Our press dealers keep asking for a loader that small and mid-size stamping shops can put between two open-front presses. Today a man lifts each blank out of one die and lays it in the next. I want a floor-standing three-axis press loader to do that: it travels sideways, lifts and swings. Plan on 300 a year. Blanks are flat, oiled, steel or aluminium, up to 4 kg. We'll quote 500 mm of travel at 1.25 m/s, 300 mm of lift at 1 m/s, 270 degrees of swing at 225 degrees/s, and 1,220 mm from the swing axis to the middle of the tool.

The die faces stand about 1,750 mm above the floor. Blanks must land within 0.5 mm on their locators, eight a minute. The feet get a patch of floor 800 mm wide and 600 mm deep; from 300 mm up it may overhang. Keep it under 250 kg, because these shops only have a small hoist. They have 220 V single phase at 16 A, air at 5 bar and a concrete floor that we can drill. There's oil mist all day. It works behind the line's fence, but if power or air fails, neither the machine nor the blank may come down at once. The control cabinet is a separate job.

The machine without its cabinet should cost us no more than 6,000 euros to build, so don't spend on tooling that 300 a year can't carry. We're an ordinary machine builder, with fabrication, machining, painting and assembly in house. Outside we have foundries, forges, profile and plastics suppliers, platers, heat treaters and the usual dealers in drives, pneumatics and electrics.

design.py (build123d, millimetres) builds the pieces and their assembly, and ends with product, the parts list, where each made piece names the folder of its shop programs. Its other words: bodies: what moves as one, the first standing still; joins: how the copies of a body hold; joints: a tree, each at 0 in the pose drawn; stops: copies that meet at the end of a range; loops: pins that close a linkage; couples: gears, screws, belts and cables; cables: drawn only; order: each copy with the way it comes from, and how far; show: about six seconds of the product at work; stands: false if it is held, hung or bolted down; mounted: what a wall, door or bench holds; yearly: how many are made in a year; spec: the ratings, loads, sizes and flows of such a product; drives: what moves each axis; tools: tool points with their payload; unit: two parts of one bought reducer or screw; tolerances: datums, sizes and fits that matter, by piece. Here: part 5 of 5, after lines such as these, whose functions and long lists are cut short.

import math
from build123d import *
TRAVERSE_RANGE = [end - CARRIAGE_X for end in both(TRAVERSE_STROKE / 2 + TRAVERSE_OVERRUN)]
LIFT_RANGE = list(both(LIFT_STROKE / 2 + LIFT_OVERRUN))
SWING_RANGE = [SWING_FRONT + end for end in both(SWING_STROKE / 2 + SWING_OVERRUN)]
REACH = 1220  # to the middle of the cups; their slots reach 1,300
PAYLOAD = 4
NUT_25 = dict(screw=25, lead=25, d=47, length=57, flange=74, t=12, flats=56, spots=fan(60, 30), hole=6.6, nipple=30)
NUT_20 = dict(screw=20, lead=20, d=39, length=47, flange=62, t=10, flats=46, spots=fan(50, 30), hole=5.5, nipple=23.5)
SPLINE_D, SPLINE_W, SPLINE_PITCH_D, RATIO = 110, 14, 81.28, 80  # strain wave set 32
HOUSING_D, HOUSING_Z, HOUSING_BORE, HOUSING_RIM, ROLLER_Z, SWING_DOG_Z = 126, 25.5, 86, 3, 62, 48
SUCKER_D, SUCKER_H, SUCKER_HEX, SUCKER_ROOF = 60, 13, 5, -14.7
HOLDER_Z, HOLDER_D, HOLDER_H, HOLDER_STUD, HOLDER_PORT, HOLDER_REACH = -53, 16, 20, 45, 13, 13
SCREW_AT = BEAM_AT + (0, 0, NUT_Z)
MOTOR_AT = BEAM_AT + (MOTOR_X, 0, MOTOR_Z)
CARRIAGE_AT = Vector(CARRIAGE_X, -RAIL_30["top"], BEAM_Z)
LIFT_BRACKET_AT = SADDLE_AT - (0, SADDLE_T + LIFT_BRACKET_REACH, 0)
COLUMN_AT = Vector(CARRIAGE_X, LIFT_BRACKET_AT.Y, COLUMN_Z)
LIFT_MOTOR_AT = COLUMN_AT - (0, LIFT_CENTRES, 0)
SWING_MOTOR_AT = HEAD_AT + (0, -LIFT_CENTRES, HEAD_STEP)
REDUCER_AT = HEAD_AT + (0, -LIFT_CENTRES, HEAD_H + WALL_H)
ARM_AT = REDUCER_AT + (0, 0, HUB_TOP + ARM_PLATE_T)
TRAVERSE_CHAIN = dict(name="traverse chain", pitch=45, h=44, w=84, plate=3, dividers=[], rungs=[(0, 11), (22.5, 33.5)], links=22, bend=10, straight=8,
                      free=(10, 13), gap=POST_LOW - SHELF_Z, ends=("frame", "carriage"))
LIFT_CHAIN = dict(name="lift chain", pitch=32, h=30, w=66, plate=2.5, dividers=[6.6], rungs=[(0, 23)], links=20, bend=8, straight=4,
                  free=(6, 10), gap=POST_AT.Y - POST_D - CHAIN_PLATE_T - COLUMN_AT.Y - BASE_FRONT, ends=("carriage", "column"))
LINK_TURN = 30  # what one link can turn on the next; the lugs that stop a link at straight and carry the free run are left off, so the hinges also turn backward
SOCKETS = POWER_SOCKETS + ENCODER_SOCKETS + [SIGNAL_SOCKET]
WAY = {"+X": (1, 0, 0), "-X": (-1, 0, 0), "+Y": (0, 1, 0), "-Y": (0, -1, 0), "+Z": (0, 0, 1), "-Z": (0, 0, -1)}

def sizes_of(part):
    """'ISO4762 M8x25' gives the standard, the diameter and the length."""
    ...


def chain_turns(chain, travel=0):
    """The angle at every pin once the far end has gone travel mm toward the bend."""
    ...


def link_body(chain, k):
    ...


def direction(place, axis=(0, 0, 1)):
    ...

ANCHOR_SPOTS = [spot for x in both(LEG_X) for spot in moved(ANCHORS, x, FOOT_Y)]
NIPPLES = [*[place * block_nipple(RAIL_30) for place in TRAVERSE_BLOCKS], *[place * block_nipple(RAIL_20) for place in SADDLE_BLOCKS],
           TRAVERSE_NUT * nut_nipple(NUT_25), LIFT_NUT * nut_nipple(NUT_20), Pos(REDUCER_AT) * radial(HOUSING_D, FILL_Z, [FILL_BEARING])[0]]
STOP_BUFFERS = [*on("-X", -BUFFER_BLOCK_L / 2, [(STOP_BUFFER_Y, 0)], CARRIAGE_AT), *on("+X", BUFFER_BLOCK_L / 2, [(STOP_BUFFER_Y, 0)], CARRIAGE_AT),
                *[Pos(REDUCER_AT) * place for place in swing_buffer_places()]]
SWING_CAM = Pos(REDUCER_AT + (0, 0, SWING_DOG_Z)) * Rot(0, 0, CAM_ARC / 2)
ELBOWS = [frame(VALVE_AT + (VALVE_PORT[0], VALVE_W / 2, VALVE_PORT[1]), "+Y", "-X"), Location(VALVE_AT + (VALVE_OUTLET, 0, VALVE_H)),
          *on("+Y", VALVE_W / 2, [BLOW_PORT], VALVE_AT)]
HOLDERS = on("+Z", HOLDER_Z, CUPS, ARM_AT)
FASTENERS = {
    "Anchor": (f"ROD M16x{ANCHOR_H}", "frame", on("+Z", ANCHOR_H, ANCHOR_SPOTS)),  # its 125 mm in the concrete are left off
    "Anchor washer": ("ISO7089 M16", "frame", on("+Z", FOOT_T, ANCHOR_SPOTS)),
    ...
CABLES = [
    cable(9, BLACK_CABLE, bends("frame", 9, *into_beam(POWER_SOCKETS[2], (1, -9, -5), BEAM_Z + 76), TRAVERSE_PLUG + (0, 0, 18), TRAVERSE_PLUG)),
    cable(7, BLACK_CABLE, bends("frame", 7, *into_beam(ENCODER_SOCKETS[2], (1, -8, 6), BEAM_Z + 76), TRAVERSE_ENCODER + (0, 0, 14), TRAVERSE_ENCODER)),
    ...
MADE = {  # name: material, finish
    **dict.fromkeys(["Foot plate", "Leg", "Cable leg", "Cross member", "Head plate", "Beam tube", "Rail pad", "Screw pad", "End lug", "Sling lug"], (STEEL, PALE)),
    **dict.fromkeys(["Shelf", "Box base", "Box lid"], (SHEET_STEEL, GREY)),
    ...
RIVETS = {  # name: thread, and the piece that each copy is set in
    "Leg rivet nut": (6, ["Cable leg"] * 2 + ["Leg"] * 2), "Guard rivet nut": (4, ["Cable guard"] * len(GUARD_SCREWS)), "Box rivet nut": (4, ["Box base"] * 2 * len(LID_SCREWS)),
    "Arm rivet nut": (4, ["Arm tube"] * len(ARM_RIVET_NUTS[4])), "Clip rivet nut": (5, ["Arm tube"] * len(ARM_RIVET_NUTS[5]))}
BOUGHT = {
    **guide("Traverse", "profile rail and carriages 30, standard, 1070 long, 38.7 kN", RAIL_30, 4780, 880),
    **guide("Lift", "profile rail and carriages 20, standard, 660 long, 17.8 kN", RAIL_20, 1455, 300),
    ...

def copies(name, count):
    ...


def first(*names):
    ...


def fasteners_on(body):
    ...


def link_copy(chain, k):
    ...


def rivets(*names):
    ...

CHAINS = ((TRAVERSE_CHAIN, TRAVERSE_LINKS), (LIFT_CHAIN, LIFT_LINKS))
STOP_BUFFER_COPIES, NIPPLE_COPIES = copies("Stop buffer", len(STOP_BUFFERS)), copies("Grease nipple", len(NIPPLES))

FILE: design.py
BODIES = {
    "frame": [],
    "traverse motor": first("Traverse motor shaft", "Motor pulley"),
    "traverse screw": first("Traverse screw", "Traverse lock nut", "Floating bearing inner", "Traverse circlip", "Traverse key", "Traverse pulley") + copies("Fixed bearing inner", 2),
    "carriage": first("Carriage plate", "Buffer block", "Nut bracket", "Traverse dog", "Traverse nut", "Saddle", "Lift bracket", "Lift nut", "Sensor rail", "Distributor",
                      "Hanger post", "Hanger arm", "Chain plate")
    + copies("Traverse block", 4) + copies("Lift block", 4) + copies("Buffer", 2) + copies("Proximity switch", 3) + STOP_BUFFER_COPIES[:2] + NIPPLE_COPIES[:-1],
    "column": first("Column", "Column foot", "Belt cover", "Chain bar", "Lift belt", "Lift motor", "Thrust housing", "Brake flange", "Brake", "Head bearing outer", "Column head",
                    "Swing motor", "Reducer plate", "Retainer", "O-ring", "Circular spline", "Reducer housing", "Roller bearing outer",
                    "Lift dog", "Shaft seal", "Retainer O-ring", "Housing O-ring", "Bearing O-ring", "Drain ring", "Swing cam", "Swing stop", "Brake ring", "Brake plug")
    + [copy for name in ("Lift rail", "Lift stop", "Nut strip", "Thrust bearing outer", "Lantern wall", "Lantern pane", "Input bearing outer") for copy in copies(name, 2)]
    + copies("Column clip", 3) + copies("Cable tie", 3) + STOP_BUFFER_COPIES[2:] + NIPPLE_COPIES[-1:],
    "lift motor": ["Lift motor shaft-1", "Motor pulley-2"],
    "lift screw": first("Lift screw", "Lift key", "Lift pulley", "Pulley spacer", "Lift lock nut", "Brake key", "Brake disc", "Brake circlip", "Head bearing inner") + copies("Thrust bearing inner", 2),
    "swing motor": first("Swing motor shaft", "Coupling", "Input shaft", "Input key", "Wave generator key", "Wave generator", "End washer", "Input circlip") + copies("Input bearing inner", 2),
    "arm": first("Flexspline", "Clamp ring", "Roller bearing inner", "Output hub", "Arm plate", "Arm tube", "Nut bar", "Tip plate", "Sensor bracket", "Valve", "Valve coil", "Silencer",
                 "Ejector", "Arm grommet", "Tool plate", "Tool grommet") + ["Proximity switch-4", "Distributor-2"] + rivets("Arm rivet nut", "Clip rivet nut")
    + [copy for name in ("Arm plug", "Hole plug", "Arm clip", "Port plug") for copy in copies(name, 2)] + copies("Elbow", len(ELBOWS))
    + [copy for name in ("Cup holder", "Cup fitting", "Suction cup") for copy in copies(name, 4)],
}
for body in BODIES:
    BODIES[body] += fasteners_on(body)
for chain, _ in CHAINS:
    for k in range(chain["links"]):
        BODIES.setdefault(link_body(chain, k), []).append(link_copy(chain, k))

def joint(name, kind, base, body, at, axis, **more):
    return {"name": name, "type": kind, "on": base, "moves": body, "at": list(at), "axis": list(axis), **more}


def put(pieces, side, travel):
    return {"put": pieces if isinstance(pieces, list) else [pieces], "from": list(WAY[side]), "travel": travel}


def set_in(names, places, travel, axis=(0, 0, 1)):
    """Steps that set each of these copies along its own axis."""
    ways = {}
    for copy, place in zip(names, places):
        ways.setdefault(tuple(direction(place, axis)), []).append(copy)
    return [{"put": group, "from": list(way), "travel": travel} for way, group in ways.items()]


def fit(*names, reach=4):
    steps = []
    for name in names:
        part, _, places = FASTENERS[name]
        standard, d, length = sizes_of(part)
        steps += set_in(copies(name, len(places)), places, (length or 2 * d) + reach, (0, 0, -1 if standard in ("STANDOFF", "STUD") else 1))
    return steps


def led_in(name, *moves):
    """Fasteners that come round a corner; the moves run from their place outward."""
    return {"put": copies(name, len(FASTENERS[name][2])), "path": [list(move) for move in moves]}


def nipples(since, until):
    return set_in(NIPPLE_COPIES[since:until], NIPPLES[since:until], 10)


def unit(name, side, travel, *steps):
    """What is built on a bench, and then put on as one."""
    return [{"group": name, "steps": list(steps)}, put(f"@{name}", side, travel)]


def start(*pieces):
    return {"put": list(pieces)}


def rings(name, k):
    return [f"{name} inner-{k}", f"{name} outer-{k}"]


def lay(chain):
    return [{"put": [link_copy(chain, k)], "in_place": "opened"} for k in range(chain["links"])]  # the chain comes snapped together, and is laid in whole


ORDER = [
    start(*copies("Foot plate", 2)), put(first("Leg", "Cable leg"), "+Z", 50), put("Cross member-1", "-Y", 80), put("Head plate-1", "-Y", 50),
    *fit("Anchor", "Anchor washer", "Anchor nut"), put(copies("Leg plug", 2), "+Z", 15),
    {"put": copies("Leg edging", 2), "in_place": "wound"},  # the strip is pushed onto the edge all round
    put(rivets("Leg rivet nut"), "-Y", 20), put("Shelf-1", "-Y", 30), *fit("Shelf screw", "Beam dowel"),
    *unit("beam", "-Y", 50, start("Beam tube-1"), put(copies("Rail pad", 2), "-Y", 30), put(copies("Screw pad", 2), "-Z", 20),
          put("End lug-1", "-X", 20), put("End lug-2", "+X", 20), put(copies("Sling lug", 2), "+Z", 20),
          {"put": ["Beam edging-1"], "in_place": "wound"}, put(copies("Beam grommet", 3), "-Z", 15), put(copies("Traverse switch", 3), "-Z", 20), *fit("Flat switch screw"),
          put(copies("Traverse rail", 2), "-Y", 30), *fit("Rail screw"),
          *fit("Stop dowel"), put(copies("Stop block", 2), "-Y", 50), *fit("Stop bolt"), put("Stop pad-1", "+X", 10), put("Stop pad-2", "-X", 10)),
    *fit("Beam bolt"), put("Top bar-1", "+Z", 30), *fit("Top bar screw"), *fit("Top bar bolt", reach=120),
    put(copies("Traverse block", 4)[:2], "-X", 640), put(copies("Traverse block", 4)[2:], "+X", 460), *nipples(0, 4),
    *unit("traverse drive", "-Z", 100, start("Traverse screw-1", "Traverse nut-1"), *nipples(8, 9), put("Nut bracket-1", "-X", 650),
          put("Traverse dog-1", "+Z", 10), *fit("Traverse dog screw"),
          put("Fixed support-1", "-X", 50), put(rings("Fixed bearing", 1), "-X", 50), put(rings("Fixed bearing", 2), "-X", 40), put("Traverse lock nut-1", "-X", 30),
          put("Screw cap-1", "-X", 30), *fit("Cap screw"),
          put(rings("Floating bearing", 1), "+X", 50), put("Traverse circlip-1", "+X", 40), put("Traverse key-1", "+Z", 10), put("Floating support-1", "+X", 55),
          put("Traverse pulley-1", "+X", 40), *fit("Traverse pulley set screw", "Support dowel")),
    *fit("Support bolt"),
    *unit("traverse servo", "+X", 220, start("Traverse motor-1", "Traverse motor shaft-1"), put("Motor pulley-1", "+X", 35), *fit("Traverse motor set screw"),
          put("Motor plate-1", "+X", 45), *fit("Traverse motor screw")),
    {"put": ["Traverse belt-1"], "in_place": "wound"},  # it is slid on from the beam's end with the motor lowered, and changed that way
    *fit("Tension washer", "Tension bolt"),
    put("Support cover-1", "+X", 10), *fit("Support cover screw"), put("End cover-1", "-X", 10), put("End cover-2", "+X", 10), *fit("End cover screw"),
    *unit("carriage front", "-Y", 70, start("Carriage plate-1"), put("Buffer block-1", "+Y", 20), *fit("Buffer block dowel", "Buffer block bolt"),
          *set_in(STOP_BUFFER_COPIES[:2], STOP_BUFFERS[:2], 20)),
    *fit("Block screw", "Bracket dowel", "Bracket bolt", "Saddle dowel"),
    led_in("Traverse nut screw", (45, 0, 0), (0, 0, -150)),  # the nut is bolted last, once it has found its screw's line
    put("Hanger post-1", "-Y", 30), *fit("Post screw"), put("Hanger arm-1", "-Z", 40), put("Chain plate-1", "-Y", 20), *fit("Hanger screw"),

    *unit("lift unit", "-Y", 60, start("Column-1"), put(copies("Lift rail", 2), "+Y", 25), *fit("Lift rail screw", "Column dowel"),
          put("Lift dog-1", "+X", 10), *fit("Lift dog screw"),
          put(["Lift block-1", "Lift block-3"], "-Z", 320), put(["Lift block-2", "Lift block-4"], "+Z", 400), *nipples(4, 8),
          *unit("lift spindle", "+Y", 90, start("Lift screw-1", "Lift nut-1"), *nipples(9, 10), put("Lift bracket-1", "-Z", 540), *fit("Lift bracket dowel"),
                put("Buffer-1", "+Z", 25), put("Buffer-2", "-Z", 25)),
          put("Saddle-1", "+Y", 20), *fit("Lift block screw", "Lift bracket bolt"),
          put("Lift stop-1", "+Z", 260), put("Lift stop-2", "-Z", 310), *fit("Lift stop dowel", "Lift stop screw"),
          put("Column foot-1", "-Z", 140), *fit("Foot bolt"), put("Lift key-1", "+X", 10), put("Lift pulley-1", "-Z", 130), put("Pulley spacer-1", "-Z", 100),
          *unit("lift servo", "+Z", 45, start("Lift motor-1", "Lift motor shaft-1"), put("Motor pulley-2", "-Z", 35), *fit("Lift motor set screw")),
          put(copies("Nut strip", 2), "-Z", 30), *fit("Lift motor screw"),
          # For a change of belt the column rests on its buffer, and the thrust housing is unbolted and wound down half a turn with its screw:
          # the belt passes over housing and brake, and the bearings keep their preload.
          {"put": ["Lift belt-1"], "in_place": "wound"}, *fit("Jack screw"),  # it is slid on from below
          put("Thrust housing-1", "-Z", 100), *fit("Thrust housing screw"), put(rings("Thrust bearing", 1), "-Z", 80), put(rings("Thrust bearing", 2), "-Z", 70),
          put("Lift lock nut-1", "-Z", 60), put("Brake flange-1", "-Z", 60), *fit("Brake flange screw"), put("Brake key-1", "+X", 10),
          put(["Brake-1", "Brake disc-1"], "-Z", 35), *fit("Brake screw"), put("Brake circlip-1", "-Z", 25), put("Brake plug-1", "-Z", 15), put("Brake ring-1", "-Z", 50), put("Belt cover-1", "-Y", 30), *fit("Belt cover screw"),
          put("Chain bar-1", "-Y", 10), *fit("Chain bar screw"),
          *unit("head", "+Z", 25, start("Column head-1"), put(rings("Head bearing", 1), "-Z", 15)), *fit("Head bolt", "Head dowel"),
          led_in("Lift nut screw", (0, 0, 140), (0, 150, 0)),  # with both ends of its screw in their bearings, by a long key in the column's open back
          put(["Swing motor-1", "Swing motor shaft-1"], "-Z", 45), *fit("Swing motor screw", reach=210), put("Coupling-1", "+Z", 30),
          put(copies("Lantern wall", 2), "+Z", 15), *fit("Lantern dowel"),
          *unit("reducer", "+Z", 40, start("Roller bearing outer-1", "Roller bearing inner-1"), put("Output hub-1", "+Z", 30), *fit("Hub dowel"),
                put("Flexspline-1", "-Z", 15), put("Clamp ring-1", "-Z", 40), *fit("Flexspline screw"),
                *unit("reducer case", "-Z", 50, start("Reducer housing-1"), put("Bearing O-ring-1", "+Z", 10), put("Housing O-ring-1", "-Z", 20),
                      *set_in(["Swing cam-1"], [SWING_CAM], 15, (1, 0, 0)), *fit("Cam screw"), *nipples(10, 11)),
                *fit("Roller bearing screw"), put("Circular spline-1", "-Z", 20),
                *unit("reducer input", "-Z", 25, start("Reducer plate-1"), put(rings("Input bearing", 2), "-Z", 20), put(rings("Input bearing", 1), "-Z", 15),
                      put("Input shaft-1", "+Z", 60), put("Input circlip-1", "-Z", 35), put("Retainer O-ring-1", "-Z", 35),
                      *unit("seal cap", "-Z", 35, start("Retainer-1"), put("Shaft seal-1", "-Z", 10)), *fit("Retainer screw"),
                      put("Drain ring-1", "-Z", 5), *fit("Drain screw"), put("Input key-1", "-Y", 10),
                      put("Wave generator key-1", "-Y", 8), put("Wave generator-1", "+Z", 25), put("End washer-1", "+Z", 5), *fit("Wave generator screw"),
                      put("O-ring-1", "+Z", 25)),
                *fit("Spline screw", "Swing stop dowel"), put("Swing stop-1", "+Z", 15), *fit("Swing stop bolt"), *set_in(STOP_BUFFER_COPIES[2:], STOP_BUFFERS[2:], 20)),
          *fit("Lantern bolt", reach=220), *fit("Coupling set screw"), put("Lantern pane-1", "-Y", 10), put("Lantern pane-2", "+Y", 10), *fit("Pane screw"),
          put(copies("Column clip", 3), "-X", 10), *fit("Column clip screw")),
    *fit("Saddle bolt"),
    *unit("lift sensors", "+X", 60, start("Sensor rail-1"), put(copies("Proximity switch", 3), "+Y", 20), *fit("Lift switch screw")),
    *fit("Sensor rail screw"), put("Distributor-1", "-Y", 30), *fit("Carriage distributor screw"),

    put("Arm plate-1", "+Z", 20), *fit("Arm plate screw", "Arm dowel"),
    *unit("arm beam", "+Z", 20, start("Arm tube-1"), put(rivets("Arm rivet nut", "Clip rivet nut"), "+Z", 15), put("Nut bar-1", "-X", 270), put("Tip plate-1", "+X", 70), *fit("Tool dowel")),
    *fit("Arm bolt"), put("Arm plug-1", "-X", 15), put("Arm plug-2", "+X", 15), put(copies("Hole plug", 2), "+Z", 10),
    *unit("swing sensor", "-Z", 20, start("Sensor bracket-1"), put("Proximity switch-4", "-Y", 20), *fit("Swing switch screw")), *fit("Sensor bracket screw"),
    put(copies("Arm clip", 2) + ["Distributor-2", "Ejector-1", "Arm grommet-1"], "+Z", 15), put(["Valve-1", "Valve coil-1"], "+Z", 15),
    *fit("Arm clip screw", "Arm distributor screw", "Ejector screw", "Valve screw"), *set_in(copies("Elbow", len(ELBOWS)), ELBOWS, 10), put("Silencer-1", "-Y", 10),
    *unit("tool", "-Z", 15, start("Tool plate-1"), put("Tool grommet-1", "+Z", 15)), *fit("Tool screw"),
    *unit("cups", "-Z", 30, start(*copies("Cup holder", 4)), put(copies("Cup fitting", 4) + copies("Suction cup", 4), "-Z", 15), put(copies("Port plug", 2), "+X", 12),
          put(copies("Holder lower nut", 4), "+Z", 30), put(copies("Holder lower washer", 4), "+Z", 25)),
    *fit("Holder upper washer", "Holder upper nut"),

    *lay(TRAVERSE_CHAIN), *fit("Shelf chain screw", "Hanger chain screw"),
    *unit("guard", "-Y", 100, start("Cable guard-1"), put(rivets("Guard rivet nut"), "-Z", 15)), *fit("Guard screw"),
    *lay(LIFT_CHAIN), *fit("Plate chain screw", "Bar chain screw"), {"put": copies("Cable tie", 3), "in_place": "tied"},
    *unit("junction box", "+Z", 20, start("Box base-1"), *fit("Standoff"), put(copies("Box grommet", 2), "+Z", 10),
          put(rivets("Box rivet nut")[:2], "+X", 15), put(rivets("Box rivet nut")[2:], "-X", 15),
          put(copies("Motor socket", 3) + copies("Encoder socket", 3) + first("Signal socket", "Air inlet"), "-Y", 22),
          put(copies("Socket nut", len(SOCKETS)) + ["Air inlet nut-1"], "+Y", 22), put("Terminal board-1", "+Z", 20), *fit("Board screw")),
    *fit("Box screw"), put(copies("Earth lug", 2), "+Z", 80), *fit("Earth washer", "Earth screw"),
    *unit("lid", "+Z", 80, start("Box lid-1"), *fit("Lid stud"), put("Earth lug-3", "-Z", 12), *fit("Lid stud washer", "Lid stud nut")), *fit("Lid screw"),
    put("Motor cover-1", "+Y", 10), *fit("Motor cover screw"),  # once the traverse motor is plugged in through the hand hole
]

# MIG fillet welds on stand and beam. Dowels (m6 in H7), standoffs, the stud, plugs, the brake's rubber ring, the shaft seal and four bearing rings are pressed; lock nuts clamp the screws' bearing pairs.
JOINS = [["Cable leg-1", "Foot plate-1", "weld"], ["Leg-1", "Foot plate-2", "weld"],
         *[[part, leg, "weld"] for part in first("Cross member", "Head plate") for leg in first("Leg", "Cable leg")],
         *[[part, "Beam tube-1", "weld"] for part in copies("Rail pad", 2) + copies("Screw pad", 2) + copies("End lug", 2) + copies("Sling lug", 2)],
         *[[pad, stop, "glue"] for pad, stop in zip(copies("Stop pad", 2), copies("Stop block", 2))],
         ["Leg plug-1", "Cable leg-1", "press"], ["Leg plug-2", "Leg-1", "press"],
         *[[plug, "Arm tube-1", "press"] for plug in copies("Arm plug", 2)],
         *[[plug, "Arm tube-1", "snap"] for plug in copies("Hole plug", 2) + ["Arm grommet-1"]], ["Tool grommet-1", "Tool plate-1", "snap"],
         *[[ring, "Beam tube-1", "snap"] for ring in copies("Beam grommet", 3)], *[[ring, "Box base-1", "snap"] for ring in copies("Box grommet", 2)],
         *[[nut, f"{host}-1", "crimp"] for name, (_, hosts) in RIVETS.items() for nut, host in zip(rivets(name), hosts)],  # upset behind the wall
         ["Port plug-1", "Cup holder-3", "press"], ["Port plug-2", "Cup holder-4", "press"],  # a push-in port's collet grips them
         *[[standoff, "Box base-1", "press"] for standoff in copies("Standoff", 4)], ["Lid stud-1", "Box lid-1", "press"], ["Shaft seal-1", "Retainer-1", "press"],
         ["Brake ring-1", "Brake-1", "press"], ["Brake plug-1", "Brake-1", "press"],
         *[[dowel, part, "press"] for name, part in (("Beam dowel", "Head plate-1"), ("Bracket dowel", "Nut bracket-1"), ("Saddle dowel", "Carriage plate-1"),
                                                     ("Lift bracket dowel", "Lift bracket-1"), ("Column dowel", "Column-1"), ("Head dowel", "Column head-1"),
                                                     ("Hub dowel", "Output hub-1"), ("Arm dowel", "Arm plate-1"), ("Tool dowel", "Tip plate-1"),
                                                     ("Stop dowel", "Beam tube-1"), ("Buffer block dowel", "Buffer block-1"), ("Lift stop dowel", "Column-1"),
                                                     ("Swing stop dowel", "Reducer plate-1"))
           for dowel in copies(name, len(FASTENERS[name][2]))],
         *[[dowel, support, "press"] for dowel, support in zip(copies("Support dowel", 4), ["Fixed support-1"] * 2 + ["Floating support-1"] * 2)],
         *[[dowel, wall, "press"] for dowel, wall in zip(copies("Lantern dowel", 2), copies("Lantern wall", 2))],
         ["Floating bearing inner-1", "Traverse screw-1", "press"], ["Head bearing outer-1", "Column head-1", "press"],
         *[[inner, "Input shaft-1", "press"] for inner in copies("Input bearing inner", 2)],
         ["Cable tie-1", "Lift motor-1", "tie"], ["Cable tie-2", "Swing motor-1", "tie"], ["Cable tie-3", "Swing motor-1", "tie"]]


def pose(traverse, lift, swing):
    move = {"traverse": traverse * 2 * TRAVERSE_CHAIN["pitch"], "lift": lift * 2 * LIFT_CHAIN["pitch"], "swing": swing}
    for chain, travel in ((TRAVERSE_CHAIN, move["traverse"]), (LIFT_CHAIN, -move["lift"])):
        now, drawn = chain_turns(chain, travel), chain_turns(chain)
        move |= {link_body(chain, k): now[k] - drawn[k] for k in range(1, chain["links"] - 1) if k not in chain["free"]}
    return {"move": move, "seconds": 0.35, "steady": True}


# down into the right-hand die, up, across with a half turn, down into the left-hand die, and back
CYCLE = [(1, -1, 0), (1, -2, 0), (1, -1, 0), (1, 0, 0), (0, 1, -35), (-1, 2, -90), (-2, 1, -145), (-3, 0, -180), (-3, -1, -180), (-3, -2, -180),
         (-3, -1, -180), (-3, 0, -180), (-2, 1, -145), (-1, 1, -90), (0, 1, -35), (0, 0, 0)]

product = {
    "name": "Three-axis stamping press loader",
    "yearly": 300,
    "pieces": {**{name: {"folder": name.lower().replace(" ", "_"), "material": material, "finish": finish} for name, (material, finish) in MADE.items()},
               **BOUGHT,
               **{name: {"bought": part, "finish": "blackened steel"} for name, (part, _, _) in FASTENERS.items()}},
    "bodies": BODIES,
    "joins": JOINS,
    # All four hub dowels bear the swing's torque, so their holes are reamed through plate and hub on the bench; the two stay a pair, and go together as they were reamed.
    "tolerances": {"together": [["Output hub", "Arm plate"]]},
    "joints": [
        joint("traverse", "slide", "frame", "carriage", CARRIAGE_AT, WAY["+X"], range=TRAVERSE_RANGE),
        joint("lift", "slide", "carriage", "column", LIFT_BRACKET_AT, WAY["+Z"], range=LIFT_RANGE),
        joint("swing", "hinge", "column", "arm", REDUCER_AT + (0, 0, ROLLER_Z), WAY["+Z"], range=SWING_RANGE),
        joint("traverse screw", "hinge", "frame", "traverse screw", SCREW_AT, WAY["+X"]),
        joint("traverse motor", "hinge", "frame", "traverse motor", MOTOR_AT, WAY["+X"]),
        joint("lift screw", "hinge", "column", "lift screw", COLUMN_AT, WAY["+Z"]),
        joint("lift motor", "hinge", "column", "lift motor", LIFT_MOTOR_AT, WAY["+Z"]),
        joint("swing motor", "hinge", "column", "swing motor", SWING_MOTOR_AT, WAY["+Z"]),
        *[joint(link_body(chain, k), "hinge", link_body(chain, k - 1), link_body(chain, k), links[k].position, direction(links[k], (0, -1, 0)), limp=True,
                range=[(-LINK_TURN if k > 1 else 0) - turn, LINK_TURN - turn])
          for chain, links in CHAINS for k, turn in enumerate(chain_turns(chain)[1:-1], 1)]],
    "loops": [{"between": [link_body(chain, chain["links"] - 2), chain["ends"][1]], "at": list(links[-1].position), "axis": direction(links[0], (0, 1, 0))}
              for chain, links in CHAINS],
    "stops": [*[{"joint": "traverse", "at": end, "between": [pad, stop]} for end, pad, stop in zip(TRAVERSE_RANGE, copies("Stop pad", 2), STOP_BUFFER_COPIES)],
              *[{"joint": "swing", "at": end, "between": ["Arm plate-1", stop]} for end, stop in zip(SWING_RANGE, STOP_BUFFER_COPIES[2:])],
              *[{"joint": "lift", "at": end, "between": [stop, buffer]} for end, stop, buffer in zip(LIFT_RANGE, copies("Lift stop", 2), copies("Buffer", 2))]],
    "couples": [
        {"follows": "traverse screw", "drive": "traverse", "ratio": -360 / NUT_25["lead"], "between": ["Traverse screw-1", "Traverse nut-1"], "unit": True},
        {"follows": "traverse motor", "drive": "traverse screw", "between": ["Motor pulley-1", "Traverse pulley-1"], "belt": "Traverse belt-1"},
        {"follows": "lift screw", "drive": "lift", "ratio": 360 / NUT_20["lead"], "between": ["Lift screw-1", "Lift nut-1"], "unit": True},
        {"follows": "lift motor", "drive": "lift screw", "between": ["Motor pulley-2", "Lift pulley-1"], "belt": "Lift belt-1"},
        {"follows": "swing motor", "drive": "swing", "ratio": -RATIO, "between": ["Wave generator-1", "Flexspline-1"], "unit": True}],
    "drives": [  # the screws at 85% with their belts; the swing is rated as its strain wave set, and its drive is limited to that peak
        {"joint": "traverse", "by": first("Traverse motor", "Traverse motor shaft"), "rated": 510, "peak": 1530, "speed": 1250, "brake": True},
        {"joint": "lift", "by": first("Lift motor", "Lift motor shaft"), "rated": 850, "peak": 2550, "speed": 1000, "brake": True},
        {"joint": "swing", "by": first("Swing motor", "Swing motor shaft"), "rated": 118, "peak": 304, "speed": 225, "brake": True}],
    # At 80 kPa the cups hold 828 N. A 4 kg blank pulls 147 N in the lift's hardest stop; at the swing's full speed it pushes 75 N outward,
    # against the 394 N that the treads grip on oiled sheet.
    "tools": [{"on": "Tool plate-1", "at": list(ARM_AT + (REACH, 0, HOLDER_Z - SUCKER_HEX - SUCKER_H)), "payload_kg": PAYLOAD}],
    # Electrics. The cabinet (left out) takes 220 V single phase through a 16 A breaker, and plugs into the junction box.
    #   310 V DC link: three servo drives in the cabinet, 15 A peak for traverse and swing, 18 A peak for the lift.
    #   Each drive trips on overload (I2t), and starts again only after a reset.
    #   Earth: each motor cable's fourth core goes to its motor's case; a 2.5 mm2 wire from the motor sockets bonds box, beam
    #   and stand at an earth screw, and a strap of the same wire bonds the lid by a stud; their seats are kept bare.
    #   The motor sockets have shrouded crimp contacts. Sensors, brakes and valve are 24 V.
    #   24 V 5 A brake supply in the cabinet: one relay output with a varistor for each braked axis.
    #   24 V 2 A signal supply: signal socket, plug J1, fuse F1 (1 A) on the terminal board.
    #   Stop: the cabinet's and the pendant's buttons open a two-channel relay, which cuts the drives' contactor and the brake
    #   supply: all brakes close, and the traverse drive shorts its motor. The signal supply stays on.
    #   Traverse motor   drive 1   motor socket 3 (25 A), 4 x 1 + 2 x 0.5 mm2; encoder socket 3, 3 screened pairs
    #   Traverse brake   relay 3   0.5 A, on the traverse motor cable's pair
    #   Lift motor       drive 2   motor socket 1, 4 x 1 + 2 x 0.5 mm2 (6 A rated) through both chains; encoder socket 1
    #   Lift brakes      relay 1   motor brake 0.5 A and screw brake 0.85 A side by side, on the lift motor cable's pair
    #   Swing motor      drive 3   motor socket 2, 4 x 1 + 2 x 0.5 mm2 through both chains; encoder socket 2
    #   Swing brake      relay 2   0.5 A, on the swing motor cable's pair
    #   Traverse switches (limit, home, limit)   inputs 1 to 3   own leads to J4, J5, J6
    #   Lift switches (limit, home, limit)       inputs 4 to 6   carriage distributor, 5 x 0.34 mm2 to J3
    #   Swing home switch, vacuum switch         inputs 7, 8     arm distributor, 5 x 0.34 mm2 through the conduit to J2
    #   Valve, 0.13 A                            output 1        the same cable; its diode is on the board
    #   Air, 5 bar: inlet on the box, 8 mm tube to the valve, ejector, two 6 mm tubes to the four cups. At rest the valve feeds the ejector;
    #   its coil is energised only to let go, and then feeds the blow-off port. So the cups hold on without power or with F1 blown,
    #   and without air the ejector's non-return valve keeps their vacuum while the vacuum switch stops the robot. The valve vents the
    #   blow-off line at rest, so that port has a sprung check valve, which the supply opens and the vacuum can't.
    #   There is no fan. The traverse motor gives its heat to the beam through its plate, and to the air through its slotted cover.
    #   The robot works behind the press line's fence.
    "cables": CABLES,
    "order": ORDER,
    "show": [pose(*step) for step in CYCLE],
    "stands": False,
    "mounted": copies("Foot plate", 2) + copies("Anchor", len(ANCHOR_SPOTS)),
    "spec": {"grams": 185000, "volts": 220, "watts": 2500,
             "flows": [{"of": "air", "bar": 0.8, "bore": 3,  # a vacuum, from each end cup to its tube; the tubes stand under "cables"
                        "in": list((holder * Pos(0, 0, -SUCKER_HEX - 8)).position), "out": list((holder * Pos(2 - HOLDER_REACH, 0, HOLDER_PORT)).position)}
                       for holder in HOLDERS[2:]]},
}
